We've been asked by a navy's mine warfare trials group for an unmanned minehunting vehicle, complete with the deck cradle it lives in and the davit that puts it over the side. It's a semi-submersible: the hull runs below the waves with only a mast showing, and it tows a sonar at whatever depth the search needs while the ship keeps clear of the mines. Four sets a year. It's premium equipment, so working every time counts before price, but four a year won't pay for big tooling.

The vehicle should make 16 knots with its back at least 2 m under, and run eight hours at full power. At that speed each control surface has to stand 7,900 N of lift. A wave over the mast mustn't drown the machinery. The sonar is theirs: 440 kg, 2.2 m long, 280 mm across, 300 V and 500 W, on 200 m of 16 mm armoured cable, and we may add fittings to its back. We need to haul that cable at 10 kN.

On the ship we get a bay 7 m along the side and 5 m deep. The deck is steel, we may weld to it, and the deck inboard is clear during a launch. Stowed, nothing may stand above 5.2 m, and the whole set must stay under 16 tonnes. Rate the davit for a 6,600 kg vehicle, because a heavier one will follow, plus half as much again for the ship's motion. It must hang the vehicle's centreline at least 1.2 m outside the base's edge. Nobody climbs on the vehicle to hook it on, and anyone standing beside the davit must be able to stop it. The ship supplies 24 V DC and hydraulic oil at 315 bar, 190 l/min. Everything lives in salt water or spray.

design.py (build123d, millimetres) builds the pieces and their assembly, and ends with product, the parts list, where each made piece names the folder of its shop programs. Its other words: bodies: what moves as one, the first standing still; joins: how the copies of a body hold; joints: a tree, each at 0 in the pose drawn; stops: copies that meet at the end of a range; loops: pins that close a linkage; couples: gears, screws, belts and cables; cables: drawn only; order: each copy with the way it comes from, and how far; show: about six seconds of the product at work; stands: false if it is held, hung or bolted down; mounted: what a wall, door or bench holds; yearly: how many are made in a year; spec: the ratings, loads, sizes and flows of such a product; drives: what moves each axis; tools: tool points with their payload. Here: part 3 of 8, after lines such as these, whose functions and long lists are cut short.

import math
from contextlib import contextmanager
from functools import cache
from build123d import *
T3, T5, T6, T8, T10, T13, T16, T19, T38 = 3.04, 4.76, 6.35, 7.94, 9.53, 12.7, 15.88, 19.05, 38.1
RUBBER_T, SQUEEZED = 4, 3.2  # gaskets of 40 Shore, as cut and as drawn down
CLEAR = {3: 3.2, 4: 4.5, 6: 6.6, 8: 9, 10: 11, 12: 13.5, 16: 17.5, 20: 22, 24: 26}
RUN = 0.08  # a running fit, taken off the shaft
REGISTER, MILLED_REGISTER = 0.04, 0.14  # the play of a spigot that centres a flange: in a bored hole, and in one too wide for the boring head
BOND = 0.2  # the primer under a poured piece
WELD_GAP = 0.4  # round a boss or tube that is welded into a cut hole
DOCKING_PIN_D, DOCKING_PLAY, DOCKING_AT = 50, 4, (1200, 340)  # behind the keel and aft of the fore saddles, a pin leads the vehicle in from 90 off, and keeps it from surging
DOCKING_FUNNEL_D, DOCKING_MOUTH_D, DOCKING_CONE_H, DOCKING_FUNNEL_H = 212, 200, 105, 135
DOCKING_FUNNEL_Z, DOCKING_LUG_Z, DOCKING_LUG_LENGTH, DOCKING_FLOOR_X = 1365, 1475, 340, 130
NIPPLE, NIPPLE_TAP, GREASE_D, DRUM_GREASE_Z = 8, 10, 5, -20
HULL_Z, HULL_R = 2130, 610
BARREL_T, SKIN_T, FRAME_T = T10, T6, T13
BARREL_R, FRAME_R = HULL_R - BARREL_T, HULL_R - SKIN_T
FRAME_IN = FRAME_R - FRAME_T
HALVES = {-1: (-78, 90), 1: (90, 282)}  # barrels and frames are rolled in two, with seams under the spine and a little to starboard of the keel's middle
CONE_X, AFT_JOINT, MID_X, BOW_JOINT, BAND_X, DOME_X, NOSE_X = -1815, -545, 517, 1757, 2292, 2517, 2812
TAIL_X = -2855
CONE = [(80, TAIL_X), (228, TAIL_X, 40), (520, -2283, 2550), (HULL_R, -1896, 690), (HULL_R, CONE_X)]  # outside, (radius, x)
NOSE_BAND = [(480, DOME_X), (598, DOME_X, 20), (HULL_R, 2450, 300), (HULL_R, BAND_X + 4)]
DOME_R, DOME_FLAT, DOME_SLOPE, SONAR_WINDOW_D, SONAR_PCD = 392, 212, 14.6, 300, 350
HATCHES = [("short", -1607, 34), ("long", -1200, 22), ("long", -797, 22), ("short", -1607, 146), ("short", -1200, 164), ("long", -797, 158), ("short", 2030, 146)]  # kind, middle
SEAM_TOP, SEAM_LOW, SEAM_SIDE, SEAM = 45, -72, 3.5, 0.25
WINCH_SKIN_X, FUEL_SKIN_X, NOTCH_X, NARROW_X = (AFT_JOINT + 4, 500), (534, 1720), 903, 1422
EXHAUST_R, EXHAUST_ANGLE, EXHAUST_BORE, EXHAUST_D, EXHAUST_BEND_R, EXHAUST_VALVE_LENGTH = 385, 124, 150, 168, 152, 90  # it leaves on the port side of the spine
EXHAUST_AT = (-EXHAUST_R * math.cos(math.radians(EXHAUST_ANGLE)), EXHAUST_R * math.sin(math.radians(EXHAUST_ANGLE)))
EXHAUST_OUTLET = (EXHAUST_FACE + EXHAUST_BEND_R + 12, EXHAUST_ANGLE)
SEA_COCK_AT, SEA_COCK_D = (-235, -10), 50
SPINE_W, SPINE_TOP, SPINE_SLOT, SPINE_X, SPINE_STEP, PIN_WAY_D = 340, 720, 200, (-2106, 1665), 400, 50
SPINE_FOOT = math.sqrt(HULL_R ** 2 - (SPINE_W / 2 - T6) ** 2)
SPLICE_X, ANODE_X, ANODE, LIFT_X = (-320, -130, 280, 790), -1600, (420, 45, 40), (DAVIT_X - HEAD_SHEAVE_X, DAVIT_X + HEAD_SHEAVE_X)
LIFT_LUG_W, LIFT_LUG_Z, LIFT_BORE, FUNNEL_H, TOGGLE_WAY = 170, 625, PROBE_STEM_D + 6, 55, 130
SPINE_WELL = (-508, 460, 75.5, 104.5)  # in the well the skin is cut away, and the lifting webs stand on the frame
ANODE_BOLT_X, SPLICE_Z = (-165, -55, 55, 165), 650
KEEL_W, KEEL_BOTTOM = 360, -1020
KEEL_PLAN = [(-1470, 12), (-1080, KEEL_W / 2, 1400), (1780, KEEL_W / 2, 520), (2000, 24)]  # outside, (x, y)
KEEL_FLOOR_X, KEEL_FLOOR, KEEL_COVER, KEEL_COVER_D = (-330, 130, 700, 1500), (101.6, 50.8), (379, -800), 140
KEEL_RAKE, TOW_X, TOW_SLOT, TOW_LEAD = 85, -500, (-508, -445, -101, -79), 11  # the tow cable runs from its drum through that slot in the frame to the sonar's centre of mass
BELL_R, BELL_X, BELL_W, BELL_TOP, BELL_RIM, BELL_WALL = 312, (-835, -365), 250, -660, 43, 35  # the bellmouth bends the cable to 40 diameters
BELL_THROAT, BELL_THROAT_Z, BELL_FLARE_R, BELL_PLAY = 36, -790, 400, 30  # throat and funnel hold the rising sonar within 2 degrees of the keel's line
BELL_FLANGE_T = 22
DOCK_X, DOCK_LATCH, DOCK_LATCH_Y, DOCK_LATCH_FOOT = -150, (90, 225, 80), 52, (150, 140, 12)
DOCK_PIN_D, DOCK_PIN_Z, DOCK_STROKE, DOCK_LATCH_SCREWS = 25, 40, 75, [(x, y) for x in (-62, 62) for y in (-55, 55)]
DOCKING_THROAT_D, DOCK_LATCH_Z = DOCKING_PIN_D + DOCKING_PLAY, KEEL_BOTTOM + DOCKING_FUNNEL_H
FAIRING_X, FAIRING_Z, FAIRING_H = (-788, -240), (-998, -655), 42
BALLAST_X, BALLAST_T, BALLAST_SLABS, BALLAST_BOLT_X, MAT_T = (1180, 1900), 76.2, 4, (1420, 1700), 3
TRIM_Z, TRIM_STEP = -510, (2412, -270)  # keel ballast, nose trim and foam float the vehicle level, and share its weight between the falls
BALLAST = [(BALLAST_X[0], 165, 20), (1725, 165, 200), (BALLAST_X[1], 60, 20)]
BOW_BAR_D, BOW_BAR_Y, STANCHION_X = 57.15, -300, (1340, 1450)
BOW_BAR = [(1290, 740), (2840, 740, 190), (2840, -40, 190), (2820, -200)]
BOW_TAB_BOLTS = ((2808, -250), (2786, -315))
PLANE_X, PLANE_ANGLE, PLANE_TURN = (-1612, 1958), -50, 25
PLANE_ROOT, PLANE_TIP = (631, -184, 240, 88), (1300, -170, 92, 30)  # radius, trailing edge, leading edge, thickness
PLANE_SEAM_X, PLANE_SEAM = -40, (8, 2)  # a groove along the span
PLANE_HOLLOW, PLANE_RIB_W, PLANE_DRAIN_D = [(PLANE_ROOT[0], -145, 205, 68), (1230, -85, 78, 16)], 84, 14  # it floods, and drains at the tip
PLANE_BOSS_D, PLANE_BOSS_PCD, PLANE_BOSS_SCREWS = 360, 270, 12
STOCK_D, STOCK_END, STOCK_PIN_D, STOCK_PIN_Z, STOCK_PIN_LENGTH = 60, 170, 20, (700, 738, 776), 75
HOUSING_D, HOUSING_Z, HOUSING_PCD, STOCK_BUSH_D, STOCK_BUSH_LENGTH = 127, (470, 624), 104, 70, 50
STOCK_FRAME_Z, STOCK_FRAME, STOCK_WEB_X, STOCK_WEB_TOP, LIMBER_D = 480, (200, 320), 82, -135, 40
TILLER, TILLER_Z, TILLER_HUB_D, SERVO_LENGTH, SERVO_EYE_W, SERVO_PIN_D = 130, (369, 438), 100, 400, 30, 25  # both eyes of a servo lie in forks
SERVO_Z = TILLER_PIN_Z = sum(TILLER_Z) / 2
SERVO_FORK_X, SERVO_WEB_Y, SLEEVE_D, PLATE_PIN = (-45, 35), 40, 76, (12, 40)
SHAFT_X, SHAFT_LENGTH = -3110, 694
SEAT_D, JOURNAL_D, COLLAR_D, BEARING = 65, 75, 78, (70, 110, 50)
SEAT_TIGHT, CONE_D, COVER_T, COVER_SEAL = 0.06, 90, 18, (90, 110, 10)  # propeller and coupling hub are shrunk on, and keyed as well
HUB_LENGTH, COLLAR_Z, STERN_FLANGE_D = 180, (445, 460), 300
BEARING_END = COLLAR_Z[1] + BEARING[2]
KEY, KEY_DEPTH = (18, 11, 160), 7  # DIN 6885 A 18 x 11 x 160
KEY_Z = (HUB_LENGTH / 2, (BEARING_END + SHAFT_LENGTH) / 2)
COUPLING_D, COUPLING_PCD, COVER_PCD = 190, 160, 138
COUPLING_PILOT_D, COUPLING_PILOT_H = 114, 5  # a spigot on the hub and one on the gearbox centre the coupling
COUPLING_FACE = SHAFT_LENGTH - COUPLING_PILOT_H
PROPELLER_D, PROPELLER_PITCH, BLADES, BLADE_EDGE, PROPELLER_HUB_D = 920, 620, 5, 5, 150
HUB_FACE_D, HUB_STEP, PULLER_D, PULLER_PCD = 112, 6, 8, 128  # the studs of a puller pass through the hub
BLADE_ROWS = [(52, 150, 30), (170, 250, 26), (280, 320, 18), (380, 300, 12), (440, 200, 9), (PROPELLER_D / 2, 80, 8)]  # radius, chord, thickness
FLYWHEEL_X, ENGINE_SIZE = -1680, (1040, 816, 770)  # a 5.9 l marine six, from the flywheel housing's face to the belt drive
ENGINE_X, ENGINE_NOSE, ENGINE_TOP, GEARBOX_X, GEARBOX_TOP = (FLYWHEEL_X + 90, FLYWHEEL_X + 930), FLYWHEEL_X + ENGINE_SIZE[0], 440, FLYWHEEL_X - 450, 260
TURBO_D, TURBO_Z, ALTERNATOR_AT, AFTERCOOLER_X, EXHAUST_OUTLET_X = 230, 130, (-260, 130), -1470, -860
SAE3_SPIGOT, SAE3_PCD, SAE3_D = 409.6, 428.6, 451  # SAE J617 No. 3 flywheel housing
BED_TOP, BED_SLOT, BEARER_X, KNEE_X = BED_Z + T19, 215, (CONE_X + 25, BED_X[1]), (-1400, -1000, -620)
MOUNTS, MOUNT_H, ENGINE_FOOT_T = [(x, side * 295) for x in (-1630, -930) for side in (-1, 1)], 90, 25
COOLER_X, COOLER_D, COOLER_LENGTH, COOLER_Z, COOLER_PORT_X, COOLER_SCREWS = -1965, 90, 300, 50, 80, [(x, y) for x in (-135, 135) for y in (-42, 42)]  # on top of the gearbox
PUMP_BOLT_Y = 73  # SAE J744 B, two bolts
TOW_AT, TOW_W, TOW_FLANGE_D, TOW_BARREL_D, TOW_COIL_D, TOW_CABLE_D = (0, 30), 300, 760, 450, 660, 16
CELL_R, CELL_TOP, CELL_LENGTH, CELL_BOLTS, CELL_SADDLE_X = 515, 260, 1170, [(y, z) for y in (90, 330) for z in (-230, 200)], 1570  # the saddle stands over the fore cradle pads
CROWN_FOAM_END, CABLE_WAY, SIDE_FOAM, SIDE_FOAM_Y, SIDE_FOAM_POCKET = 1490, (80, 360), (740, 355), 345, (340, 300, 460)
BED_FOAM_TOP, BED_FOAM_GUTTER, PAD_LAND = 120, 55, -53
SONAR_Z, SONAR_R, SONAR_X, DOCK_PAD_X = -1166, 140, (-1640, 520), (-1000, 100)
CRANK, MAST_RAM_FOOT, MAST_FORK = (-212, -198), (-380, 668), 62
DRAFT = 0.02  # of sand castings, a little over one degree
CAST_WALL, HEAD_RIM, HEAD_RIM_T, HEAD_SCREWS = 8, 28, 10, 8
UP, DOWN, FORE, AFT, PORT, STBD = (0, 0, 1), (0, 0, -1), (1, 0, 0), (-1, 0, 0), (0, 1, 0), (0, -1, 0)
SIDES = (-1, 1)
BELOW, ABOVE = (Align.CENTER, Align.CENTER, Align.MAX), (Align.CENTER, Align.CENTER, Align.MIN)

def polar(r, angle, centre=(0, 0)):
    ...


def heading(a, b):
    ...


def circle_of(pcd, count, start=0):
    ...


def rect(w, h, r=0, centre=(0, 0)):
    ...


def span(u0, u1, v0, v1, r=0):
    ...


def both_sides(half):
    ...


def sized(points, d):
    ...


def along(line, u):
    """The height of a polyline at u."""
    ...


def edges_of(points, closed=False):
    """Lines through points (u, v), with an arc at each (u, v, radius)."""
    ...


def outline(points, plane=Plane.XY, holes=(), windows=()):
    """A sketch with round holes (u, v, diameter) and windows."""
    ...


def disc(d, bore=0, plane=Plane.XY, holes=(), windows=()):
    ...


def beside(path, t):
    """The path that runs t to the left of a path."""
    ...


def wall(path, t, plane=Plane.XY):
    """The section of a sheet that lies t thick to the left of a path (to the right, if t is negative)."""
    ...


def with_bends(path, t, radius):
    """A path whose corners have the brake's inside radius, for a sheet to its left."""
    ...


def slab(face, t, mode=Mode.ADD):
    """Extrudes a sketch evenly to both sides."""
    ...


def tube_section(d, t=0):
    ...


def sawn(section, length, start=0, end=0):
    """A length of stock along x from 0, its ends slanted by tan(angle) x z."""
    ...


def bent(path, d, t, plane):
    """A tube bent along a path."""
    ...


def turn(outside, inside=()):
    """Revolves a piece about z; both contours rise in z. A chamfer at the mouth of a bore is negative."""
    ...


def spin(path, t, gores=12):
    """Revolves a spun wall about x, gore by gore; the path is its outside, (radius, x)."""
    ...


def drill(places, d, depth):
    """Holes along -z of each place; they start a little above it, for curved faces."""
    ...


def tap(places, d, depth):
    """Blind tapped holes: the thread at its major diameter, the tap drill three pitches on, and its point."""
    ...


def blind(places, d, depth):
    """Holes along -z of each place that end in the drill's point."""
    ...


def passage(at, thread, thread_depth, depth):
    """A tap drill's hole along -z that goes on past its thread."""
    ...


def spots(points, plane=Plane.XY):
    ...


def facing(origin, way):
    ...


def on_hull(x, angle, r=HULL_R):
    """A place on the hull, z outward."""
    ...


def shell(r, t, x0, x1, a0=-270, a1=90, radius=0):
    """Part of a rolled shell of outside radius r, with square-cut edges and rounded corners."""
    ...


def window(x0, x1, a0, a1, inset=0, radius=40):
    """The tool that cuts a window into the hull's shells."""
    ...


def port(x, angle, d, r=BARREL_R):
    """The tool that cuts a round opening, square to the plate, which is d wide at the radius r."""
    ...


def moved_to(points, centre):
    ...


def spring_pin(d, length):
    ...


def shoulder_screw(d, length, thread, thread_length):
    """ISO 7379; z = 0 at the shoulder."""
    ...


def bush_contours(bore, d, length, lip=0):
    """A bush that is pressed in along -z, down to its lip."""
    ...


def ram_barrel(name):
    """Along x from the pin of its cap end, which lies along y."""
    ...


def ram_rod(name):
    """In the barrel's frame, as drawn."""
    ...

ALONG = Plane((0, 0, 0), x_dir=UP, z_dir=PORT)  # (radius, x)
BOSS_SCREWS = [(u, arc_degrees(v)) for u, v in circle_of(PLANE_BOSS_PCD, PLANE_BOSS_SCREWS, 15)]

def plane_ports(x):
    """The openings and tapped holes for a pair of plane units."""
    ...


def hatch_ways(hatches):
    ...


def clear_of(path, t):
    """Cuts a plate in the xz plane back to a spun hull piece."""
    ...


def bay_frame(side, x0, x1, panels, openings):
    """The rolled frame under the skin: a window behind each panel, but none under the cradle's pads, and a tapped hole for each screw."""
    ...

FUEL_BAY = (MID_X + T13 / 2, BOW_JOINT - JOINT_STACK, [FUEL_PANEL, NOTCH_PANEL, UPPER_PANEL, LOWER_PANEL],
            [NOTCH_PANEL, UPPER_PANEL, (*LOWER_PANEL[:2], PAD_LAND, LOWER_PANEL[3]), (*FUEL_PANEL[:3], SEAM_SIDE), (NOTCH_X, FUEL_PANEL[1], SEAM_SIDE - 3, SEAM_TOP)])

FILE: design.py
def make_starboard_fuel_bay_frame():
    return bay_frame(-1, *FUEL_BAY)


def make_port_fuel_bay_frame():
    return bay_frame(1, *FUEL_BAY)


def make_winch_bay_top():
    with BuildPart() as p:
        add(shell(HULL_R, SKIN_T, *WINCH_SKIN_X, SEAM_TOP + SEAM, 180 - SEAM_TOP - SEAM))
        add(window(*SPINE_WELL, radius=20), mode=Mode.SUBTRACT)
        add(port(*EXHAUST_OUTLET, EXHAUST_D + 4, FRAME_R), mode=Mode.SUBTRACT)
    return p.part


def make_fuel_bay_top():
    with BuildPart() as p:
        add(shell(HULL_R, SKIN_T, *FUEL_SKIN_X, SEAM_TOP + SEAM, 180 - SEAM_TOP - SEAM))
    return p.part


def make_crown_foam():  # poured between shutters over the fuel cells' place, round the cable way
    start = Plane.YZ.offset(FUEL_BAY[0])
    with BuildPart() as p:
        extrude(disc(2 * FRAME_IN, plane=start), CROWN_FOAM_END - FUEL_BAY[0])
        extrude(outline(span(-500, 500, CELL_TOP + 3, HULL_R), start), CELL_LENGTH, mode=Mode.INTERSECT)
        extrude(outline(span(-CABLE_WAY[0], CABLE_WAY[0], CABLE_WAY[1], 2 * HULL_R, 20), start), CELL_LENGTH, mode=Mode.SUBTRACT)
    return p.part


@cache
def make_bed_foam():  # poured between shutters on each side of the gutter; a fuel cell lies on it
    with BuildPart() as p:
        start, length = Plane.YZ.offset(-(CELL_SADDLE_X - T19 / 2 - FUEL_BAY[0]) / 2), CELL_SADDLE_X - T19 / 2 - FUEL_BAY[0]
        extrude(disc(2 * FRAME_IN, 2 * CELL_R, start), length)
        extrude(outline(span(BED_FOAM_GUTTER, HULL_R, -HULL_R, BED_FOAM_TOP), start), length, mode=Mode.INTERSECT)
    return p.part


@cache
def make_side_foam():  # poured on a winch panel, and comes off with it
    x, (length, top), (w, h, depth) = sum(WINCH_SKIN_X) / 2, SIDE_FOAM, SIDE_FOAM_POCKET
    with BuildPart() as p:
        extrude(outline(span(x - length / 2, x + length / 2, -480, top, 20), Plane.XZ.offset(SIDE_FOAM_Y)), HULL_R)
        slab(disc(2 * FRAME_R, plane=Plane.YZ), 2 * length, Mode.INTERSECT)
        extrude(outline(rect(w, h, 40, (x, TOW_AT[1] + 20)), Plane.XZ), depth, mode=Mode.SUBTRACT)
    return p.part


def bow_barrel(side):
    with BuildPart() as p:
        add(shell(HULL_R, BARREL_T, BOW_JOINT, BAND_X - 4, *HALVES[side]))
        plane_ports(PLANE_X[1])
        hatch_ways([hatch for hatch in HATCHES if hatch[1] > BOW_JOINT])
    return p.part


def make_starboard_bow_barrel():
    return bow_barrel(-1)


def make_port_bow_barrel():
    return bow_barrel(1)


def make_nose_band():
    with BuildPart() as p:
        spin(NOSE_BAND, BARREL_T)
    return p.part

@cache
def make_trim_ballast():  # poured between shutters in the bottom of the nose band, under and ahead of the planes' gear
    with BuildPart() as p:
        revolve(outline([(0, DOME_X - BARREL_T - BOND), *beside(NOSE_BAND, -BARREL_T - BOND)[1:], (0, NOSE_BAND[-1][1])], Plane((0, 0, 0), x_dir=UP, z_dir=PORT)), Axis.X)
        aft, (step, top) = BAND_X + T19 / 2, TRIM_STEP
        slab(outline([(aft, -HULL_R), (DOME_X, -HULL_R), (DOME_X, top), (step, top), (step, TRIM_Z), (aft, TRIM_Z)], Plane.XZ), 2 * HULL_R, Mode.INTERSECT)
    return p.part


DOME_KNUCKLE = DOME_R * math.tan(math.radians(45 - DOME_SLOPE / 2))
DOME = [(SONAR_WINDOW_D / 2, NOSE_X), (DOME_FLAT + DOME_KNUCKLE, NOSE_X, DOME_R), polar(DOME_KNUCKLE, DOME_SLOPE - 90, (DOME_FLAT + DOME_KNUCKLE, NOSE_X))]
SONAR_SCREWS = circle_of(SONAR_PCD, 8, 22.5)


def make_nose_dome():
    with BuildPart() as p:
        spin(DOME, T8)
        drill(spots(SONAR_SCREWS, Plane.YZ.offset(NOSE_X)), CLEAR[8], T8)
    return p.part


def make_obstacle_sonar():
    with BuildPart() as p:
        turn([(130, -170, 10), (130, -22), (190, -22), (190, 0), (SONAR_WINDOW_D / 2 - 0.5, 0), (SONAR_WINDOW_D / 2 - 0.5, SQUEEZED + T8 + 10, 8)])
        drill(spots(SONAR_SCREWS), 8, 16)
    return p.part


def make_sonar_gasket():
    with BuildPart() as p:
        extrude(disc(SONAR_PCD + 30, SONAR_WINDOW_D, holes=sized(SONAR_SCREWS, CLEAR[8])), -RUBBER_T)
    return p.part


def make_nose_cleat():
    with BuildPart() as p:
        slab(outline([(2462, 590), (2495, 590), (2545, 598), (2520, 625), (2505, 668, 6), (2490, 625), (2462, 612)], Plane.XZ), T19)
        clear_of(NOSE_BAND, T19)
    return p.part


def make_tow_eye():
    with BuildPart() as p:
        slab(outline([(2790, 156), (2838, 156, 10), (2868, 215, 20), (2812, 290), (2770, 290)], Plane.XZ, [(2836, 205, 22)]), T19)
        clear_of(DOME, T19)
    return p.part


def make_bow_bar():
    with BuildPart() as p:
        bent(BOW_BAR, BOW_BAR_D, T5, Plane.XZ)
    return p.part


def make_bow_bar_tab():
    top = [polar(side * BOW_BAR_D / 2, heading(*BOW_BAR[-2:]) + 90, BOW_BAR[-1]) for side in SIDES]
    with BuildPart() as p:
        slab(outline([*top, (2835, -290, 30), (2790, -362, 15), (2755, -330, 15)], Plane.XZ, sized(BOW_TAB_BOLTS, CLEAR[12])), T13)
    return p.part


BOW_LUG_Y = BOW_BAR_Y + T13 / 2 + T19  # its inboard face


def make_bow_bar_lug():
    on_dome = [(NOSE_X - DOME_R + 0.04 + math.sqrt(DOME_R ** 2 - (math.hypot(BOW_LUG_Y, z) - DOME_FLAT) ** 2), z) for z in range(-360, -209, 10)]
    with BuildPart() as p:
        extrude(outline([*on_dome, (2835, -215, 10), (2828, -290, 30), (2785, -360, 10)], Plane.XZ, sized(BOW_TAB_BOLTS, 12)), T19)
    return p.part


@cache
def make_stanchion():
    y, z = BOW_BAR_Y, BOW_BAR[0][1]
    with BuildPart() as p:
        slab(outline([(-SPINE_W / 2, 560), (-SPINE_W / 2, 690), (y + 30, z + 52, 40), (y - 52, z + 52, 45), (y - 52, z - 45, 45), (-245, 630, 40), (-245, 540)], Plane.YZ, [(y, z, BOW_BAR_D + 0.6)]), T19)
        slab(disc(2 * HULL_R, plane=Plane.YZ), 2 * T19, Mode.SUBTRACT)
    return p.part


# ---------------------------------------------------------------- spine
def spine(x0, x1, top, slots=(), hole=None):
    """A channel that stands on the hull, with slots (from, to, width) in its top."""
    half = [(SPINE_W / 2, SPINE_FOOT), (SPINE_W / 2, top)]
    with BuildPart() as p:
        extrude(wall(with_bends(both_sides(half), T6, 10), T6, Plane.YZ.offset(x0)), x1 - x0)
        for a, b, w in slots:
            slab(outline(span(a, b, -w / 2, w / 2, 15), Plane.XY.offset(top)), 3 * T6, Mode.SUBTRACT)
        if hole:
            drill([facing((hole[0], SPINE_W / 2, hole[1]), PORT)], PIN_WAY_D, T6)
    return p.part


FORE_SPINE_TOP = SPINE_TOP - 10
LIFT_SLOTS = [(x - LIFT_LUG_W / 2 + 5, x + LIFT_LUG_W / 2 - 5, LIFT_LUG_W - 10) for x in LIFT_X]


def make_aft_spine():
    return spine(CONE_X, AFT_JOINT - 2, SPINE_TOP, [(-1540, AFT_JOINT + 50, SPINE_SLOT)])


def make_mid_spine():
    return spine(WINCH_SKIN_X[0], SPINE_STEP, SPINE_TOP, [(AFT_JOINT - 50, MAST_RAM_FOOT[0] + 90, SPINE_SLOT), *LIFT_SLOTS], MAST_RAM_FOOT)


def make_fore_spine():
    return spine(SPINE_STEP, SPINE_X[1] - T6, FORE_SPINE_TOP, LIFT_SLOTS[1:])


def make_spine_end():
    with BuildPart() as p:
        extrude(outline(span(-SPINE_W / 2, SPINE_W / 2, 540, FORE_SPINE_TOP, 16), Plane.YZ), -T6)
        slab(disc(2 * HULL_R, plane=Plane.YZ), 4 * T6, Mode.SUBTRACT)
    return p.part


SPINE_TAIL = [(CONE_X, SPINE_TOP), (-2035, SPINE_TOP, 100), (SPINE_X[0] + 12, 572)]


def make_spine_tail():
    with BuildPart() as p:
        slab(wall(SPINE_TAIL, T6, Plane.XZ), SPINE_W - 2 * T6)
    return p.part


@cache
def make_spine_tail_side():
    cone, steps = [edge @ (k / 100) for edge in edges_of(CONE) for k in range(1, 101)], 12
    radius = lambda x: along([(spot.Y, spot.X) for spot in cone if spot.Y > CONE[2][1]], x)
    foot = [(x, math.sqrt(radius(x) ** 2 - (SPINE_W / 2 - T6) ** 2) + 0.12) for x in (SPINE_X[0] + (CONE_X - SPINE_X[0]) * k / steps for k in range(steps + 1))]
    with BuildPart() as p:
        slab(outline([*SPINE_TAIL, *foot], Plane.XZ), T6)
    return p.part


@cache
def make_splice_plate():
    with BuildPart() as p:
        extrude(outline(rect(70, 96, 6), holes=sized([q[:2] for q in rect(40, 56)], 10)), T5)  # plug-welded
    return p.part


@cache
def make_lifting_lug():  # a fall's socket drops through it, and its toggle bears underneath
    with BuildPart() as p:
        extrude(outline(rect(LIFT_LUG_W, SPINE_W - 60), holes=[(0, 0, LIFT_BORE)]), T19)
    return p.part


FUNNEL = [(LIFT_LUG_W / 2 - 3, 0, 1), (LIFT_LUG_W / 2 - 3, FUNNEL_H, 1)], [(LIFT_BORE / 2, 0), (LIFT_BORE / 2, 3), (LIFT_LUG_W / 2 - 7, FUNNEL_H)]


@cache
def make_lifting_funnel():
    with BuildPart() as p:
        turn(*FUNNEL)
    return p.part


@cache
def make_lifting_web():  # one at each end of a lug takes its load across to the spine's sides
    y = SPINE_W / 2 - T6 - 0.1
    with BuildPart() as p:
        slab(outline(both_sides([(120, 560), (y, 625), (y, FORE_SPINE_TOP - T6 - 0.5, 12)]), Plane.YZ), T19)
        slab(disc(2 * FRAME_R, plane=Plane.YZ), 2 * T19, Mode.SUBTRACT)
    return p.part


@cache
def make_anode():
    with BuildPart() as p:
        extrude(outline(rect(ANODE[0], ANODE[2], 12), holes=[(x, 0, CLEAR[10]) for x in ANODE_BOLT_X]), ANODE[1])
    return p.part


# ---------------------------------------------------------------- keel
KEEL_FOOT = KEEL_BOTTOM + T19


def keel_side(side):
    inside = Wire(edges_of(beside(KEEL_PLAN, -T6)))
    under = [(q.X, -math.sqrt((HULL_R + 2.5) ** 2 - q.Y ** 2)) for q in (inside @ u for u in (0, 0.04, 0.08, 0.13, 0.2, 0.875, 0.91, 0.94, 0.97, 1))]
    tail = Plane((*KEEL_PLAN[0], 0), x_dir=(*polar(1, heading(*KEEL_PLAN[:2])), 0), z_dir=(*polar(1, heading(*KEEL_PLAN[:2]) - 90), 0))
    with BuildPart() as p:
        extrude(wall(KEEL_PLAN, -T6, Plane.XY.offset(KEEL_FOOT)), -KEEL_FOOT - 560)
        slab(outline([(under[0][0] - 50, under[0][1]), *under, (under[-1][0] + 50, under[-1][1]), (under[-1][0] + 50, 0), (under[0][0] - 50, 0)], Plane.XZ), 2 * KEEL_W, Mode.SUBTRACT)
        slab(outline([(-5, -HULL_R), (KEEL_RAKE, KEEL_FOOT - 1), (-5, KEEL_FOOT - 1)], tail), 3 * T6, Mode.SUBTRACT)
        drill([facing((KEEL_COVER[0], KEEL_W / 2, KEEL_COVER[1]), PORT)], KEEL_COVER_D + 2, T6)
        if side < 0:
            mirror(about=Plane.XZ, mode=Mode.REPLACE)
    return p.part


def make_port_keel_side():
    return keel_side(1)


def make_starboard_keel_side():
    return keel_side(-1)


BALLAST_BOLTS = [(x, 0) for x in BALLAST_BOLT_X]


def make_keel_bottom():
    edge = beside(KEEL_PLAN, 6)
    half = [polar(KEEL_RAKE, heading(*edge[:2]), edge[0]), *edge[1:], (KEEL_PLAN[-1][0] + 35, 14)]
    holes = sized(BALLAST_BOLTS, 20) + sized(BELL_SCREWS, 10) + [(DOCK_X, 0, DOCKING_FUNNEL_D + WELD_GAP)]
    windows = [span(BELL_X[0] - 1, BELL_X[1] + 1, -BELL_W / 2 - 1, BELL_W / 2 + 1, 2)]
    with BuildPart() as p:
        extrude(outline(half + [(q[0], -q[1], *q[2:]) for q in reversed(half)], holes=holes, windows=windows), T19)
    return p.part


STEM_D = 50.8


def make_keel_stem():
    with BuildPart() as p:
        sawn(tube_section(STEM_D), -KEEL_FOOT - HULL_R - 3)
    return p.part


@cache
def make_keel_floor():
    with BuildPart() as p:
        slab(outline(rect(*KEEL_FLOOR), Plane.YZ), KEEL_W - 2 * T6)
        drill([Pos(0, 0, KEEL_FLOOR[1] / 2)], 20, KEEL_FLOOR[1])
    return p.part


@cache
def make_keel_saddle():  # bears on the frame beside each floor, so that the keel cannot rock on its bolts
    with BuildPart() as p:
        extrude(outline(span(T6 - KEEL_W / 2, KEEL_W / 2 - T6, -FRAME_R - KEEL_FLOOR[1], -HULL_R + 28), Plane.YZ), T19)
        extrude(disc(2 * FRAME_R, plane=Plane.YZ), T19, mode=Mode.SUBTRACT)
    return p.part


BELL_SCREWS = [(x, side * (BELL_W + BELL_RIM) / 2) for x in (BELL_X[0] + 25, sum(BELL_X) / 2, BELL_X[1] - 25) for side in SIDES]
SHOE_AT, LEAD_AT = (TOW_X - BELL_PLAY - BELL_R, KEEL_BOTTOM - 4 + BELL_R), (TOW_X + TOW_CABLE_D / 2 + BELL_R, BELL_THROAT_Z)  # the centres of its after and forward walls


def bell_passage():
    """Its forward wall turns the cable plumb, its after wall turns it level under tow, and its side walls flare both ways."""
    aft, low, high = SHOE_AT[0] + BELL_R, SHOE_AT[1] - BELL_R, BELL_TOP + 10
    with BuildPart() as p:
        slab(outline([(aft, high), (aft, low, BELL_R), (SHOE_AT[0] - 10, low), (SHOE_AT[0] - 10, low - 10), (BELL_X[1], low - 10), (BELL_X[1], high)], Plane.XZ), BELL_W)
        slab(disc(2 * BELL_R, plane=Plane.XZ).moved(Pos(LEAD_AT[0], 0, LEAD_AT[1])), BELL_W, Mode.SUBTRACT)
        for side in SIDES:
            slab(disc(2 * BELL_FLARE_R, plane=Plane.YZ).moved(Pos(TOW_X, side * (BELL_THROAT / 2 + BELL_FLARE_R), BELL_THROAT_Z)), 4 * BELL_R, Mode.SUBTRACT)
    return p.part


@cache
def make_tow_bellmouth():
    with BuildPart() as p:
        aft, low = SHOE_AT[0] + BELL_R - BELL_WALL, KEEL_FOOT + BELL_FLANGE_T + 5
        slab(outline([(BELL_X[0], KEEL_BOTTOM), (BELL_X[1], KEEL_BOTTOM), (BELL_X[1], BELL_TOP), (aft, BELL_TOP), (aft, low, 250), (BELL_X[0], low)], Plane.XZ), BELL_W)
        extrude(outline(span(*BELL_X, -BELL_W / 2 - BELL_RIM, BELL_W / 2 + BELL_RIM), Plane.XY.offset(KEEL_FOOT), sized(BELL_SCREWS, CLEAR[10])), BELL_FLANGE_T)
        add(bell_passage(), mode=Mode.SUBTRACT)
    return p.part


DOCK_PISTON_Y = 60


@cache
def make_dock_latch_case():  # a spring shoots its pin through the sonar's probe, and oil draws it
    with BuildPart() as p:
        extrude(outline(rect(*DOCK_LATCH_FOOT[:2], 12), holes=sized(DOCK_LATCH_SCREWS, CLEAR[8])), DOCK_LATCH_FOOT[2])
        extrude(outline(rect(*DOCK_LATCH[:2], 6, (0, DOCK_LATCH_Y))), DOCK_LATCH[2])
        extrude(disc(DOCKING_THROAT_D), DOCK_LATCH[2], mode=Mode.SUBTRACT)
        across = Plane((0, DOCK_PISTON_Y, DOCK_PIN_Z), z_dir=PORT)
        extrude(disc(DOCK_PIN_D + 0.1, plane=across), -DOCK_LATCH[1], mode=Mode.SUBTRACT)
        extrude(disc(40.1, plane=across), DOCK_STROKE + 20, mode=Mode.SUBTRACT)
    return p.part


@cache
def make_dock_latch_pin():
    with BuildPart() as p:
        tip = DOCKING_THROAT_D / 2 - DOCK_STROKE + 1
        turn([(DOCK_PIN_D / 2, tip, 3), (DOCK_PIN_D / 2, DOCK_PISTON_Y), (20, DOCK_PISTON_Y), (20, DOCK_PISTON_Y + 20)])
    return p.part


@cache
def make_dock_horn():  # a pair of them centres the sonar as it is hauled in; z from its axis
    with BuildPart() as p:
        reach, top = (SONAR_R + 1) * math.sqrt(2), KEEL_BOTTOM - SONAR_Z
        slab(outline([(reach - top, top), (reach - 85, 85, 8), (135, 85, 8), (165, top)], Plane.YZ), T19)
    return p.part


@cache
def make_keel_plug():
    with BuildPart() as p:
        extrude(disc(KEEL_COVER_D + 1.7), T8)
    return p.part


def fairing_body(less=0):
    (x0, x1), half = FAIRING_X, (FAIRING_Z[1] - FAIRING_Z[0]) / 2
    rim, crown = 1.6 * less, 0.5 * less
    return Solid.make_loft([outline(span(x0 + rim, x1 - rim, rim - half, half - rim, 45 - rim)).outer_wire(),
                            outline(span(x0 + 60 + crown, x1 - 50 - crown, 28 + crown - half, half - 28 - crown, 25), Plane.XY.offset(FAIRING_H - less)).outer_wire()], ruled=True)


@cache
def make_dock_fairing():
    with BuildPart() as p:
        add(fairing_body())
        add(fairing_body(CAST_WALL), mode=Mode.SUBTRACT)
    return p.part


@cache
def make_docking_lug():
    y, rim = DOCKING_AT[1], DOCKING_FUNNEL_D / 2 + 25
    with BuildPart() as p:
        extrude(outline(both_sides([(DOCKING_LUG_LENGTH / 2, KEEL_W / 2), (rim - 15, y + rim, rim - 20)]), holes=[(0, y, DOCKING_FUNNEL_D + WELD_GAP)]), T19)
    return p.part


DOCKING_FUNNEL = ([(DOCKING_FUNNEL_D / 2, 0, 1), (DOCKING_FUNNEL_D / 2, DOCKING_FUNNEL_H, 1)],
                  [(DOCKING_MOUTH_D / 2, 0), (DOCKING_THROAT_D / 2, DOCKING_CONE_H), (DOCKING_THROAT_D / 2, DOCKING_FUNNEL_H, -1)])


def make_docking_funnel():  # one takes the cradle's pin from 90 off; the other takes the sonar's probe, and carries its latch
    with BuildPart() as p:
        turn(*DOCKING_FUNNEL)
        tap(spots(DOCK_LATCH_SCREWS, Plane.XY.offset(DOCKING_FUNNEL_H)), 8, 20)
    return p.part


@cache
def make_dock_pad():
    with BuildPart() as p:
        extrude(outline(rect(160, 100, 10)), -6)
    return p.part


def ballast_plan(t):
    with BuildPart() as p:
        extrude(outline(BALLAST + [(x, -y, r) for x, y, r in reversed(BALLAST)], holes=sized(BALLAST_BOLTS, CLEAR[20])), t)
    return p.part


@cache
def make_ballast_slab():
    return ballast_plan(BALLAST_T)


@cache
def make_ballast_mat():  # it keeps the steel off the aluminium
    return ballast_plan(MAT_T)


def make_towed_sonar():
    (tail, nose), r = SONAR_X, SONAR_R
    foil = lambda x0, x1, t, y: Wire([Edge.make_ellipse((x1 - x0) / 2, t / 2, Plane(((x0 + x1) / 2, y, r - 38), x_dir=FORE, z_dir=PORT))])
    with BuildPart() as p:
        revolve(outline([(0, tail), (45, tail, 20), (r, tail + 330, 500), (r, 178), (r - 5, 178), (r - 5, 188), (r, 188), (r, nose, 95), (0, nose)], ALONG), Axis.X)
        for side in SIDES:
            add(Solid.make_loft([foil(-770, -290, 56, side * 40), foil(-690, -330, 40, side * 410)], ruled=True))
        slab(outline([(-760, r - 60), (-230, r - 60), (-290, r - 2, 30), (-700, r - 2, 30)], Plane.XZ), 190)  # the wing's root
        slab(outline(span(-1250, 160, -55, -8, 15), Plane.XZ), 2 * r + 8)  # side arrays
        slab(outline([(-1000, 10 - r), (-930, -r - 45, 20), (-380, -r - 45, 20), (-200, 10 - r)], Plane.XZ), 110)  # gap-filler array
        for angle in (45, 135):
            slab(outline([(tail + 10, -210, 10), (tail + 100, -210, 10), (tail + 220, 0), (tail + 100, 210, 10), (tail + 10, 210, 10)], Plane(Rot(angle, 0, 0))), 14)
        slab(outline(rect(60, 70, 25, (TOW_X, r + 5)), Plane.XZ, [(TOW_X, r + 16, 20)]), 24)  # tow lug
        eye, probe = DOCK_LATCH_Z + DOCK_PIN_Z - SONAR_Z, DOCKING_PIN_D / 2
        add(Solid.revolve(outline([(0, r - 20), (probe, r - 20), (probe, eye + 25), (6, eye + 70, 5), (0, eye + 70)], Plane.XZ), 360, Axis.Z).moved(Pos(DOCK_X, 0, 0)))  # docking probe
        drill([facing((DOCK_X, probe, eye), PORT)], DOCK_PIN_D + 1, DOCKING_PIN_D)
    return p.part


# ================================================================ planes
def plane_section(r, trailing, leading, t, groove=False):
    half, (w, deep) = t / 2, PLANE_SEAM
    crest = 0.96 * half
    nose = [(PLANE_SEAM_X, crest), (0.1 * leading, half), (0.6 * leading, 0.76 * half), (0.92 * leading, 0.32 * half), (leading, 1.5)]
    sides = [Edge.make_spline([Vector(x, side * y, r) for x, y in nose]) for side in SIDES]
    seams = [Edge.make_three_point_arc(*[(PLANE_SEAM_X - u, side * (crest - v), r) for u, v in ((0, 0), (w / 2, deep), (w, 0))]) for side in SIDES if groove]
    tail = [(PLANE_SEAM_X - w * groove, -crest, r), (trailing, -2, r), (trailing, 2, r), (PLANE_SEAM_X - w * groove, crest, r)]
    return Wire([*sides, *seams, Edge.make_line((leading, -1.5, r), (leading, 1.5, r)), *(Edge.make_line(a, b) for a, b in zip(tail, tail[1:]))])


def plane_body():
    """As cast; root and tip draw away from the chord."""
    with BuildPart() as p:
        add(Solid.make_loft([plane_section(*end, groove=True) for end in (PLANE_ROOT, PLANE_TIP)], ruled=True))
        for side in SIDES:
            split(bisect_by=Plane((0, 0, PLANE_ROOT[0] + 0.01), z_dir=(0, -side * DRAFT, 1)), keep=Keep.TOP)
            split(bisect_by=Plane((0, 0, PLANE_TIP[0] - 0.01), z_dir=(0, side * DRAFT, 1)), keep=Keep.BOTTOM)
    return p.part


def plane_hollow():
    """The inside, less the rib that holds the stock, with the rib's cored hole and the drain."""
    root = PLANE_ROOT[0]
    with BuildPart() as p:
        add(Solid.make_loft([plane_section(*row) for row in PLANE_HOLLOW], ruled=True))
        extrude(outline(rect(PLANE_RIB_W, 2 * PLANE_ROOT[3]), Plane.XY.offset(root)), STOCK_END + 2, mode=Mode.SUBTRACT)
        extrude(disc(STOCK_D - 12, plane=Plane.XY.offset(root)), STOCK_END + 4)
        extrude(disc(PLANE_DRAIN_D, plane=Plane.XY.offset(PLANE_TIP[0])), PLANE_HOLLOW[1][0] - PLANE_TIP[0] - 5)
    return p.part


@cache
def make_plane():
    with BuildPart() as p:
        add(plane_body())
        add(plane_hollow(), mode=Mode.SUBTRACT)
        r, floor = STOCK_D / 2, PLANE_ROOT[0] + STOCK_END + 2
        revolve(outline([(0, PLANE_ROOT[0]), (r, PLANE_ROOT[0]), (r, floor), (0, floor + 0.6 * r)], Plane.XZ), Axis.Z, mode=Mode.SUBTRACT)
        drill([facing((0, PLANE_ROOT[3] / 2, z), PORT) for z in STOCK_PIN_Z], STOCK_PIN_D, PLANE_ROOT[3])
    return p.part


STOCK = [((STOCK_D - RUN) / 2, TILLER_Z[0], 1), ((STOCK_D - RUN) / 2, PLANE_ROOT[0] + STOCK_END, 1)]


@cache
def make_plane_stock():
    with BuildPart() as p:
        turn(STOCK)
        drill([facing((0, STOCK_D / 2, z), PORT) for z in STOCK_PIN_Z], STOCK_PIN_D, STOCK_D)
        drill([facing((0, STOCK_D / 2, TILLER_PIN_Z), PORT)], 20, STOCK_D)
    return p.part


@cache
def make_plane_pin():
    return spring_pin(STOCK_PIN_D, STOCK_PIN_LENGTH)


@cache
def make_tiller_pin():
    return spring_pin(20, TILLER_HUB_D)


def plane_boss(r, t):
    with BuildPart() as p:
        add(shell(r, t, -PLANE_BOSS_D, PLANE_BOSS_D, 60, 120))
        add(port(0, 90, PLANE_BOSS_D, HULL_R), mode=Mode.INTERSECT)
        add(port(0, 90, HOUSING_D + WELD_GAP, r - t), mode=Mode.SUBTRACT)
        drill([on_hull(u, 90 + a, r) for u, a in BOSS_SCREWS], CLEAR[8], t + 2)
    return p.part


BOSS_R = HULL_R + SQUEEZED + T10


@cache
def make_plane_boss():
    return plane_boss(BOSS_R, T10)


@cache
def make_boss_gasket():
    return plane_boss(HULL_R + RUBBER_T, RUBBER_T)


@cache
def make_stock_frame():  # holds the inner end of a stock's housing; it is lined up through the port before it is welded
    with BuildPart() as p:
        extrude(outline(rect(*STOCK_FRAME, 10), holes=[(0, 0, HOUSING_D + WELD_GAP)]), T19)
    return p.part


@cache
def make_stock_web():  # two of them tie a pair of stock frames together, and take the planes' moments off the skin
    step = 90 + PLANE_ANGLE
    corner = (STOCK_FRAME_Z + T19) / math.cos(math.radians(step / 2))
    with BuildPart() as p:
        slab(disc(2 * BARREL_R, plane=Plane.YZ), T13)
        slab(outline(span(-HULL_R, HULL_R, -HULL_R, STOCK_WEB_TOP), Plane.YZ), T13, Mode.INTERSECT)
        slab(outline([polar(corner, step * (k - 2.5) - 90) for k in range(6)], Plane.YZ), T13, Mode.SUBTRACT)
        slab(disc(LIMBER_D, plane=Plane.YZ).moved(Pos(0, 0, -BARREL_R)), T13, Mode.SUBTRACT)
    return p.part


STOCK_SEAL, HOUSING_SCREWS, HOUSING_PINS = (80, 10), circle_of(HOUSING_PCD, 6), circle_of(HOUSING_PCD, 3, 90)
BUSH_SEATS = HOUSING_Z[0] + STOCK_BUSH_LENGTH, HOUSING_Z[1] - STOCK_SEAL[1] - STOCK_BUSH_LENGTH
STOCK_HOUSING = ([(HOUSING_D / 2, HOUSING_Z[0], 1), (HOUSING_D / 2, HOUSING_Z[1], 1)],
                 [(STOCK_BUSH_D / 2, HOUSING_Z[0], -1), (STOCK_BUSH_D / 2, BUSH_SEATS[0]), (STOCK_D / 2 + 2, BUSH_SEATS[0]), (STOCK_D / 2 + 2, BUSH_SEATS[1]), (STOCK_BUSH_D / 2, BUSH_SEATS[1]),
                  (STOCK_BUSH_D / 2, HOUSING_Z[1] - STOCK_SEAL[1]), (STOCK_SEAL[0] / 2, HOUSING_Z[1] - STOCK_SEAL[1]), (STOCK_SEAL[0] / 2, HOUSING_Z[1], -1)])
STOCK_BUSH = bush_contours(STOCK_D, STOCK_BUSH_D, STOCK_BUSH_LENGTH)


@cache
def make_stock_housing():
    with BuildPart() as p:
        turn(*STOCK_HOUSING)
        tap([Pos(*at, HOUSING_Z[0]) * Rot(180, 0, 0) for at in HOUSING_SCREWS], 10, 29)
        blind([Pos(*at, HOUSING_Z[0]) * Rot(180, 0, 0) for at in HOUSING_PINS], PLATE_PIN[0], PLATE_PIN[1] - T19 + 2)
    return p.part


@cache
def make_stock_bush():
    with BuildPart() as p:
        turn(*STOCK_BUSH)
    return p.part


def seal(bore, d, width):
    with BuildPart() as p:
        turn([(d / 2, -width, 0.5), (d / 2, 0)], [(bore / 2 + 4, -width), (bore / 2, -width / 2), (bore / 2 + 3, 0)])
    return p.part


@cache
def make_stock_seal():
    return seal(STOCK_D, *STOCK_SEAL)


def thrust_contours(d, length):
    return [(d / 2, 0, 0.5), (d / 2, length, 0.5)], [(STOCK_D / 2 + 0.2, 0, -0.5), (STOCK_D / 2 + 0.2, length, -0.5)]


THRUST_WASHER, THRUST_SLEEVE = thrust_contours(86, PLANE_ROOT[0] - HOUSING_Z[1] - 0.3), thrust_contours(SLEEVE_D, HOUSING_Z[0] - TILLER_Z[1] - 0.3)


@cache
def make_thrust_washer():
    with BuildPart() as p:
        turn(*THRUST_WASHER)
    return p.part


@cache
def make_thrust_sleeve():
    with BuildPart() as p:
        turn(*THRUST_SLEEVE)
    return p.part


SERVO_FOOT = (-SERVO_LENGTH, TILLER)


@cache
def make_servo_plate():
    with BuildPart() as p:
        extrude(outline([(80, -80, 70), (80, 150, 70), (-SERVO_LENGTH - 45, TILLER + 90, 60), (-SERVO_LENGTH - 45, TILLER - 110, 60), (-60, -80, 70)], holes=[(0, 0, SLEEVE_D + 1), *sized(HOUSING_SCREWS, CLEAR[10]), *sized(HOUSING_PINS, PLATE_PIN[0])]), -T19)
    return p.part


SERVO_POST = [(25, 0, 1), (25, HOUSING_Z[0] - TILLER_Z[1], 1)]


@cache
def make_servo_post():
    with BuildPart() as p:
        turn(SERVO_POST)
        drill([Rot(180, 0, 0)], 20, SERVO_POST[1][1])
    return p.part


TILLER_HUB = [(TILLER_HUB_D / 2, TILLER_Z[0], 1), (TILLER_HUB_D / 2, TILLER_Z[1], 1)], [(STOCK_D / 2, TILLER_Z[0], -1), (STOCK_D / 2, TILLER_Z[1], -1)]


@cache
def make_tiller_hub():
    with BuildPart() as p:
        turn(*TILLER_HUB)
        drill([facing((0, TILLER_HUB_D / 2, TILLER_PIN_Z), PORT)], 20, TILLER_HUB_D)
    return p.part


def tiller_arm(bore):
    r = TILLER_HUB_D / 2 + 20
    with BuildPart() as p:
        extrude(outline([(-r - 16, -r, r - 10), (r + 16, -r, r - 10), (38, TILLER + 32, 30), (-38, TILLER + 32, 30)], holes=[(0, 0, TILLER_HUB_D + WELD_GAP), (0, TILLER, bore)]), -T19)
    return p.part


@cache
def make_tiller():
    return tiller_arm(20)


@cache
def make_inner_tiller():
    return tiller_arm(SERVO_PIN_D)


@cache
def make_servo_web():
    with BuildPart() as p:
        slab(outline(span(*SERVO_FORK_X, TILLER_Z[0] + T19, HOUSING_Z[0] - T19), Plane.XZ), T13)
    return p.part


@cache
def make_servo_cheek():
    with BuildPart() as p:
        extrude(outline(span(*SERVO_FORK_X, -SERVO_WEB_Y - 16, SERVO_WEB_Y + 16, 6), holes=[(0, 0, SERVO_PIN_D)]), T19)
    return p.part


@cache
def make_servo_plate_pin():  # three of them take the torque off the screws
    return spring_pin(*PLATE_PIN)


@cache
def make_servo_barrel():
    return ram_barrel("Plane servo")


@cache
def make_servo_rod():
    return ram_rod("Plane servo")


@cache
def make_servo_screw():
    return shoulder_screw(SERVO_PIN_D, 50, 20, 19)


# ================================================================ propeller and shafting
def keyway(z):
    """In a shaft, on its +x side."""
    extrude(outline(rect(KEY[0], KEY[2], KEY[0] / 2, (0, z)), Plane.YZ.offset(SEAT_D / 2 - KEY_DEPTH)), KEY[1], mode=Mode.SUBTRACT)


KEYWAY_TO = SEAT_D / 2 - KEY_DEPTH + KEY[1] + 0.4


def hub_keyway(z0, z1):
    extrude(outline(span(0, KEYWAY_TO, -KEY[0] / 2, KEY[0] / 2), Plane.XY.offset(z0)), z1 - z0, mode=Mode.SUBTRACT)


SEAT_R, JOURNAL_R, BEARING_R = (SEAT_D + SEAT_TIGHT) / 2, (JOURNAL_D - RUN) / 2, (BEARING[0] + 0.02) / 2
SHAFT = [(SEAT_R, 1, 1), (SEAT_R, HUB_LENGTH), (JOURNAL_R, HUB_LENGTH, 1), (JOURNAL_R, COLLAR_Z[0]), (COLLAR_D / 2, COLLAR_Z[0], 1), (COLLAR_D / 2, COLLAR_Z[1], 1), (BEARING_R, COLLAR_Z[1]),
         (BEARING_R, BEARING_END - 1, 1), (SEAT_R, BEARING_END - 1), (SEAT_R, SHAFT_LENGTH - 1, 1)]


def make_propeller_shaft():
    with BuildPart() as p:
        turn(SHAFT)
        for z in KEY_Z:
            keyway(z)
        tap([Pos(0, 0, 1) * Rot(180, 0, 0), Pos(0, 0, SHAFT_LENGTH - 1)], 20, 40)
    return p.part


@cache
def make_shaft_key():
    with BuildPart() as p:
        extrude(outline(rect(KEY[0], KEY[2], KEY[0] / 2), Plane.YZ), KEY[1])
    return p.part


def blade():
    def section(r, chord, t):
        pitch = math.degrees(math.atan2(PROPELLER_PITCH, 2 * math.pi * r))
        plane = Plane((r, 0, HUB_LENGTH / 2), x_dir=(0, *polar(1, pitch)), z_dir=FORE)
        half = [(-chord / 2, BLADE_EDGE / 2), (-chord / 4, 0.42 * t), (0, t / 2), (chord / 4, 0.42 * t), (chord / 2, BLADE_EDGE / 2)]
        back, face = [[plane.from_local_coords((u, side * v)) for u, v in half] for side in SIDES]
        return Wire([Edge.make_spline(back), Edge.make_line(back[-1], face[-1]), Edge.make_spline(face[::-1]), Edge.make_line(face[0], back[0])])
    return Solid.make_loft([section(*row) for row in BLADE_ROWS])


def propeller_body(stock=0):
    """As cast, with stock on the hub's faces."""
    with BuildPart() as p:
        face, hub = HUB_FACE_D / 2, PROPELLER_HUB_D / 2
        turn([(face, -stock), (face, HUB_STEP), (hub, HUB_STEP), (hub, HUB_LENGTH - HUB_STEP), (face, HUB_LENGTH - HUB_STEP), (face, HUB_LENGTH + stock)])
        with PolarLocations(0, BLADES):
            add(blade())
    return p.part


PULLER_HOLES = circle_of(PULLER_PCD, 3, 60)


def make_propeller():
    with BuildPart() as p:
        add(propeller_body())
        extrude(disc(SEAT_D), HUB_LENGTH, mode=Mode.SUBTRACT)
        hub_keyway(0, HUB_LENGTH)
        drill(spots(PULLER_HOLES, Plane.XY.offset(HUB_LENGTH)), PULLER_D, HUB_LENGTH)
    return p.part


STERN_FACE, STERN_BUSH_D, STERN_BUSH_LENGTH, SHAFT_SEAL = TAIL_X - SHAFT_X, 95, 150, (100, 20)
STERN_START, SEAL_Z, BUSH_SCREW_Z, FLUSH_Z = HUB_LENGTH + 6, 385, 210, 360
SPACER_LENGTH = (COLLAR_Z[1] - SEAL_Z) / 2 - SHAFT_SEAL[1]
SEAL_PITCH = SHAFT_SEAL[1] + SPACER_LENGTH  # from aft: the sea's seal, a drained spacer, the grease's seal, a greased spacer, the bearing
STERN_WALL = CONE[0][0] - 0.3 - SHAFT_SEAL[0] / 2

STERN_DRAIN = facing((0.3 - CONE[0][0], 0, COLLAR_Z[1] - SEAL_PITCH - SPACER_LENGTH / 2), AFT)
STERN_GREASE = facing((CONE[0][0] - 0.3, 0, COLLAR_Z[1] - SPACER_LENGTH / 2), FORE), NIPPLE, NIPPLE_TAP, STERN_WALL + 2
STERN_TUBE = ([(95, STERN_START, 3), (95, STERN_FACE - 20), (STERN_FLANGE_D / 2, STERN_FACE - 20, 2), (STERN_FLANGE_D / 2, STERN_FACE, 1), (CONE[0][0] - 0.3, STERN_FACE), (CONE[0][0] - 0.3, BEARING_END, 1)],
              [(STERN_BUSH_D / 2, STERN_START, -1), (STERN_BUSH_D / 2, STERN_START + STERN_BUSH_LENGTH), (40, STERN_START + STERN_BUSH_LENGTH), (40, SEAL_Z), (SHAFT_SEAL[0] / 2, SEAL_Z),
               (SHAFT_SEAL[0] / 2, COLLAR_Z[1]), (BEARING[1] / 2, COLLAR_Z[1]), (BEARING[1] / 2, BEARING_END, -1)])
COVER_SCREWS, STERN_HOLES = circle_of(COVER_PCD, 6), [facing((STERN_TUBE[0][0][0], 0, BUSH_SCREW_Z), FORE), facing((STERN_TUBE[0][-1][0], 0, FLUSH_Z), FORE)]


def make_stern_tube():
    with BuildPart() as p:
        turn(*STERN_TUBE)
        tap(spots(COVER_SCREWS, Plane.XY.offset(BEARING_END)), 8, 20)
        drill(STERN_HOLES, 16, 55)
        drill([STERN_DRAIN], 10, STERN_WALL + 2)
        passage(*STERN_GREASE)
    return p.part


def make_stern_bush():
    with BuildPart() as p:
        extrude(disc(STERN_BUSH_D + 0.04, JOURNAL_D), -STERN_BUSH_LENGTH)
        with PolarLocations(JOURNAL_D / 2, 8, 22.5):
            Cylinder(4, STERN_BUSH_LENGTH, align=BELOW, mode=Mode.SUBTRACT)
    return p.part


def make_flush_union():  # the engine's sea water keeps the stern bush wet
    with BuildPart() as p:
        turn([(8, -18), (8, 0), (12, 0), (12, 10), (7, 10), (7, 35, 1)], [(5, -18), (5, 35)])
    return p.part


def make_shaft_seal():
    return seal(JOURNAL_D, *SHAFT_SEAL)


SEAL_SPACER = [(SHAFT_SEAL[0] / 2 - 0.1, 0, 0.5), (SHAFT_SEAL[0] / 2 - 0.1, SPACER_LENGTH, 0.5)], [(CONE_D / 2 + 0.5, 0, -0.5), (CONE_D / 2 + 0.5, SPACER_LENGTH, -0.5)]
SPACER_GROOVE = (SHAFT_SEAL[0] / 2 - 1.6, 5, SPACER_LENGTH - 5)


@cache
def make_seal_spacer():  # it backs a seal, and lets water out or grease in
    with BuildPart() as p:
        turn(*SEAL_SPACER)
        revolve(outline(span(SPACER_GROOVE[0], SHAFT_SEAL[0], *SPACER_GROOVE[1:]), Plane.XZ), Axis.Z, mode=Mode.SUBTRACT)
        drill([facing((-SHAFT_SEAL[0] / 2, 0, SPACER_LENGTH / 2), AFT)], GREASE_D, (SHAFT_SEAL[0] - CONE_D) / 2 + 2)
    return p.part


def bearing_ring(bore, d, width, z=0):
    with BuildPart() as p:
        turn([(d / 2, z, 1), (d / 2, z + width, 1)], [(bore / 2, z, -1), (bore / 2, z + width, -1)])
    return p.part


def make_thrust_bearing_cup():
    return bearing_ring(CONE_D + 0.1, *BEARING[1:])


def make_thrust_bearing_cone():
    return bearing_ring(BEARING[0], CONE_D, BEARING[2])


BEARING_COVER = [(81, 0, 1), (81, COVER_T, 1)], [(50, 0, -0.5), (50, COVER_T - COVER_SEAL[2]), (COVER_SEAL[1] / 2, COVER_T - COVER_SEAL[2]), (COVER_SEAL[1] / 2, COVER_T, -1)]


@cache
def make_bearing_cover():
    with BuildPart() as p:
        turn(*BEARING_COVER)
        drill(spots(COVER_SCREWS, Plane.XY.offset(COVER_T)), CLEAR[8], COVER_T)
    return p.part


@cache
def make_cover_seal():
    return seal(*COVER_SEAL)


COUPLING_BOLTS, COUPLING_PILOT_R = circle_of(COUPLING_PCD, 6, 30), (COUPLING_PILOT_D - REGISTER) / 2
COUPLING_HUB = ([(COLLAR_D / 2, BEARING_END), (COVER_SEAL[0] / 2, BEARING_END + 6), (COVER_SEAL[0] / 2, BEARING_END + COVER_T + 6), (52, BEARING_END + COVER_T + 13), (52, COUPLING_FACE - 25), (COUPLING_D / 2, COUPLING_FACE - 25, 1), (COUPLING_D / 2, COUPLING_FACE, 1),
                 (COUPLING_PILOT_R, COUPLING_FACE), (COUPLING_PILOT_R, SHAFT_LENGTH, 1)],
                [(SEAT_D / 2, BEARING_END, -1), (SEAT_D / 2, SHAFT_LENGTH, -1)])


def make_coupling_hub():
    with BuildPart() as p:
        turn(*COUPLING_HUB)
        hub_keyway(BEARING_END, SHAFT_LENGTH)
        drill(spots(COUPLING_BOLTS, Plane.XY.offset(COUPLING_FACE)), 12, 25)
    return p.part


OUTPUT_X = GEARBOX_X - 60
COUPLING_LENGTH = OUTPUT_X - SHAFT_X - COUPLING_FACE


def make_flexible_coupling():
    half = [(COUPLING_D / 2, 0, 1), (COUPLING_D / 2, 20, 1), (65, 20), (65, 90, 8), (45, 90)]
    with BuildPart() as p:
        turn(half + [(q[0], COUPLING_LENGTH - q[1], *q[2:]) for q in reversed(half)])
        drill([Rot(180, 0, 0), Pos(0, 0, COUPLING_LENGTH)], COUPLING_PILOT_D, 36)
        drill(spots(COUPLING_BOLTS, Plane.XY.offset(COUPLING_LENGTH)), CLEAR[12], COUPLING_LENGTH)
    return p.part


# ================================================================ engine room
BELL_BOLTS, MOUNT_TOP, PUMP_Z = circle_of(SAE3_PCD, 12, 15), BED_TOP + MOUNT_H, 195
ENGINE_TAPS = [(spots(BELL_BOLTS, Plane((FLYWHEEL_X, 0, 0), x_dir=PORT, z_dir=AFT)), 10, 20)]
GEARBOX_TAPS = [([facing((GEARBOX_X, side * PUMP_BOLT_Y, PUMP_Z), AFT) for side in SIDES], 12, 24), (spots(moved_to(COOLER_SCREWS, (COOLER_X, 0)), Plane.XY.offset(GEARBOX_TOP)), 8, 16)]
TURBO_AT = ((ENGINE_SIZE[1] - TURBO_D) / 2, TURBO_Z)


def rod(d, x0, x1, y=0, z=0, mode=Mode.ADD):
    extrude(disc(d, plane=Plane.YZ.offset(x0)).moved(Pos(0, y, z)), x1 - x0, mode=mode)


def make_engine():
    (x0, x1), sump, rise = ENGINE_X, ENGINE_TOP - ENGINE_SIZE[2], math.dist(TURBO_AT, EXHAUST_AT)
    riser = Plane((0, *TURBO_AT), x_dir=FORE, z_dir=(0, *polar(1, heading(TURBO_AT, EXHAUST_AT) + 90)))
    with BuildPart() as p:
        extrude(outline(both_sides([(130, -170), (190, -100, 20), (190, 60, 20), (125, 130), (125, 300), (105, 300), (105, ENGINE_TOP, 30)]), Plane.YZ.offset(x0)), x1 - x0)  # block and head
        slab(outline([(x0 + 70, -160), (x1 - 70, -160), (x1 - 70, -250, 20), (x0 + 300, sump, 20), (x0 + 70, sump, 20)], Plane.XZ), 240)
        extrude(outline(both_sides([(110, -165), (200, -60, 30), (200, 200, 60), (110, 290, 30)]), Plane.YZ.offset(x1)), 50)  # timing case
        rod(SAE3_D, FLYWHEEL_X, x0)
        rod(120, x0 + 60, x1 - 60, 160, 190)  # water-cooled manifold
        rod(TURBO_D, x0 + 20, x0 + 220, *TURBO_AT)  # turbocharger
        bent([(x0 + 200, 0), (-1300, 0, 120), (-1060, rise + 40, 120), (-930, rise, 120), (EXHAUST_OUTLET_X, rise)], EXHAUST_BORE + 10, 5, riser)  # high-rise elbow
        extrude(outline(span(-ENGINE_SIZE[1] / 2, -100, 90, 240, 50), Plane.YZ.offset(AFTERCOOLER_X)), 340)  # aftercooler
        rod(140, AFTERCOOLER_X + 360, x1 - 130, -180, 170)  # heat exchanger
        rod(140, x1 - 110, ENGINE_NOSE - 20, *ALTERNATOR_AT)
        rod(90, x1, x1 + 60, *SEA_COCK_AT)  # sea-water pump
        rod(110, x1 + 50, ENGINE_NOSE - 10, 0, 200)  # coolant pump's pulley
        for x, y in MOUNTS:
            extrude(outline(rect(90, 150, 20, (x, y * 0.85)), Plane.XY.offset(MOUNT_TOP), [(x, y, CLEAR[16])]), ENGINE_FOOT_T)
        rod(SAE3_SPIGOT, FLYWHEEL_X, x0 - 12, mode=Mode.SUBTRACT)
        rod(90.1, FLYWHEEL_X, x1 + 50, mode=Mode.SUBTRACT)
        for row in ENGINE_TAPS:
            drill(*row)
    return p.part


def make_crankshaft():
    with BuildPart() as p:
        rod(90, FLYWHEEL_X + 20, ENGINE_X[1] + 60)
        rod(352, FLYWHEEL_X + 20, ENGINE_X[0] - 12.5)  # SAE 11.5 in flywheel
        rod(170, ENGINE_X[1] + 50.5, ENGINE_NOSE)  # damper and pulley
        extrude(outline(circle_of(56, 6), Plane.YZ.offset(FLYWHEEL_X + 20)), 45, mode=Mode.SUBTRACT)  # the damper plate's spline
    return p.part


MESH_X = FLYWHEEL_X - 230


def make_gearbox_case():
    with BuildPart() as p:
        revolve(outline([(0, FLYWHEEL_X + 6), (SAE3_SPIGOT / 2 - 0.05, FLYWHEEL_X + 6), (SAE3_SPIGOT / 2 - 0.05, FLYWHEEL_X), (SAE3_D / 2, FLYWHEEL_X), (SAE3_D / 2, FLYWHEEL_X - 15), (192, FLYWHEEL_X - 15), (150, FLYWHEEL_X - 130), (0, FLYWHEEL_X - 130)], ALONG), Axis.X)
        extrude(outline(span(-140, 140, -170, GEARBOX_TOP, 70), Plane.YZ.offset(GEARBOX_X)), FLYWHEEL_X - 120 - GEARBOX_X)
        rod(80.1, GEARBOX_X, FLYWHEEL_X + 6, mode=Mode.SUBTRACT)
        rod(120.1, MESH_X - 40, MESH_X + 40, mode=Mode.SUBTRACT)
        drill(spots(BELL_BOLTS, Plane.YZ.offset(FLYWHEEL_X)), CLEAR[10], 15)
        for row in GEARBOX_TAPS:
            drill(*row)
    return p.part


def make_gearbox_input():
    with BuildPart() as p:
        rod(80, MESH_X + 0.25, FLYWHEEL_X + 20)
        rod(120, MESH_X + 0.25, MESH_X + 39.8)
        extrude(outline(circle_of(56, 6), Plane.YZ.offset(FLYWHEEL_X + 20)), 40)
    return p.part


OUTPUT_TAPS = spots(COUPLING_BOLTS, Plane((OUTPUT_X, 0, 0), x_dir=UP, z_dir=AFT)), 12, 25


def make_gearbox_output():
    with BuildPart() as p:
        rod(80, OUTPUT_X, MESH_X - 0.25)
        rod(120, MESH_X - 39.8, MESH_X - 0.25)
        rod(COUPLING_D, OUTPUT_X, OUTPUT_X + 25)
        rod(2 * COUPLING_PILOT_R, OUTPUT_X - COUPLING_PILOT_H, OUTPUT_X)
        drill(*OUTPUT_TAPS)
    return p.part


@cache
def make_engine_mount():
    with BuildPart() as p:
        turn([(8, -18), (8, 0), (60, 0), (60, 10), (48, 20), (48, MOUNT_H - 20), (60, MOUNT_H - 10), (60, MOUNT_H)])
        drill([Pos(0, 0, MOUNT_H)], 16, 26)
    return p.part
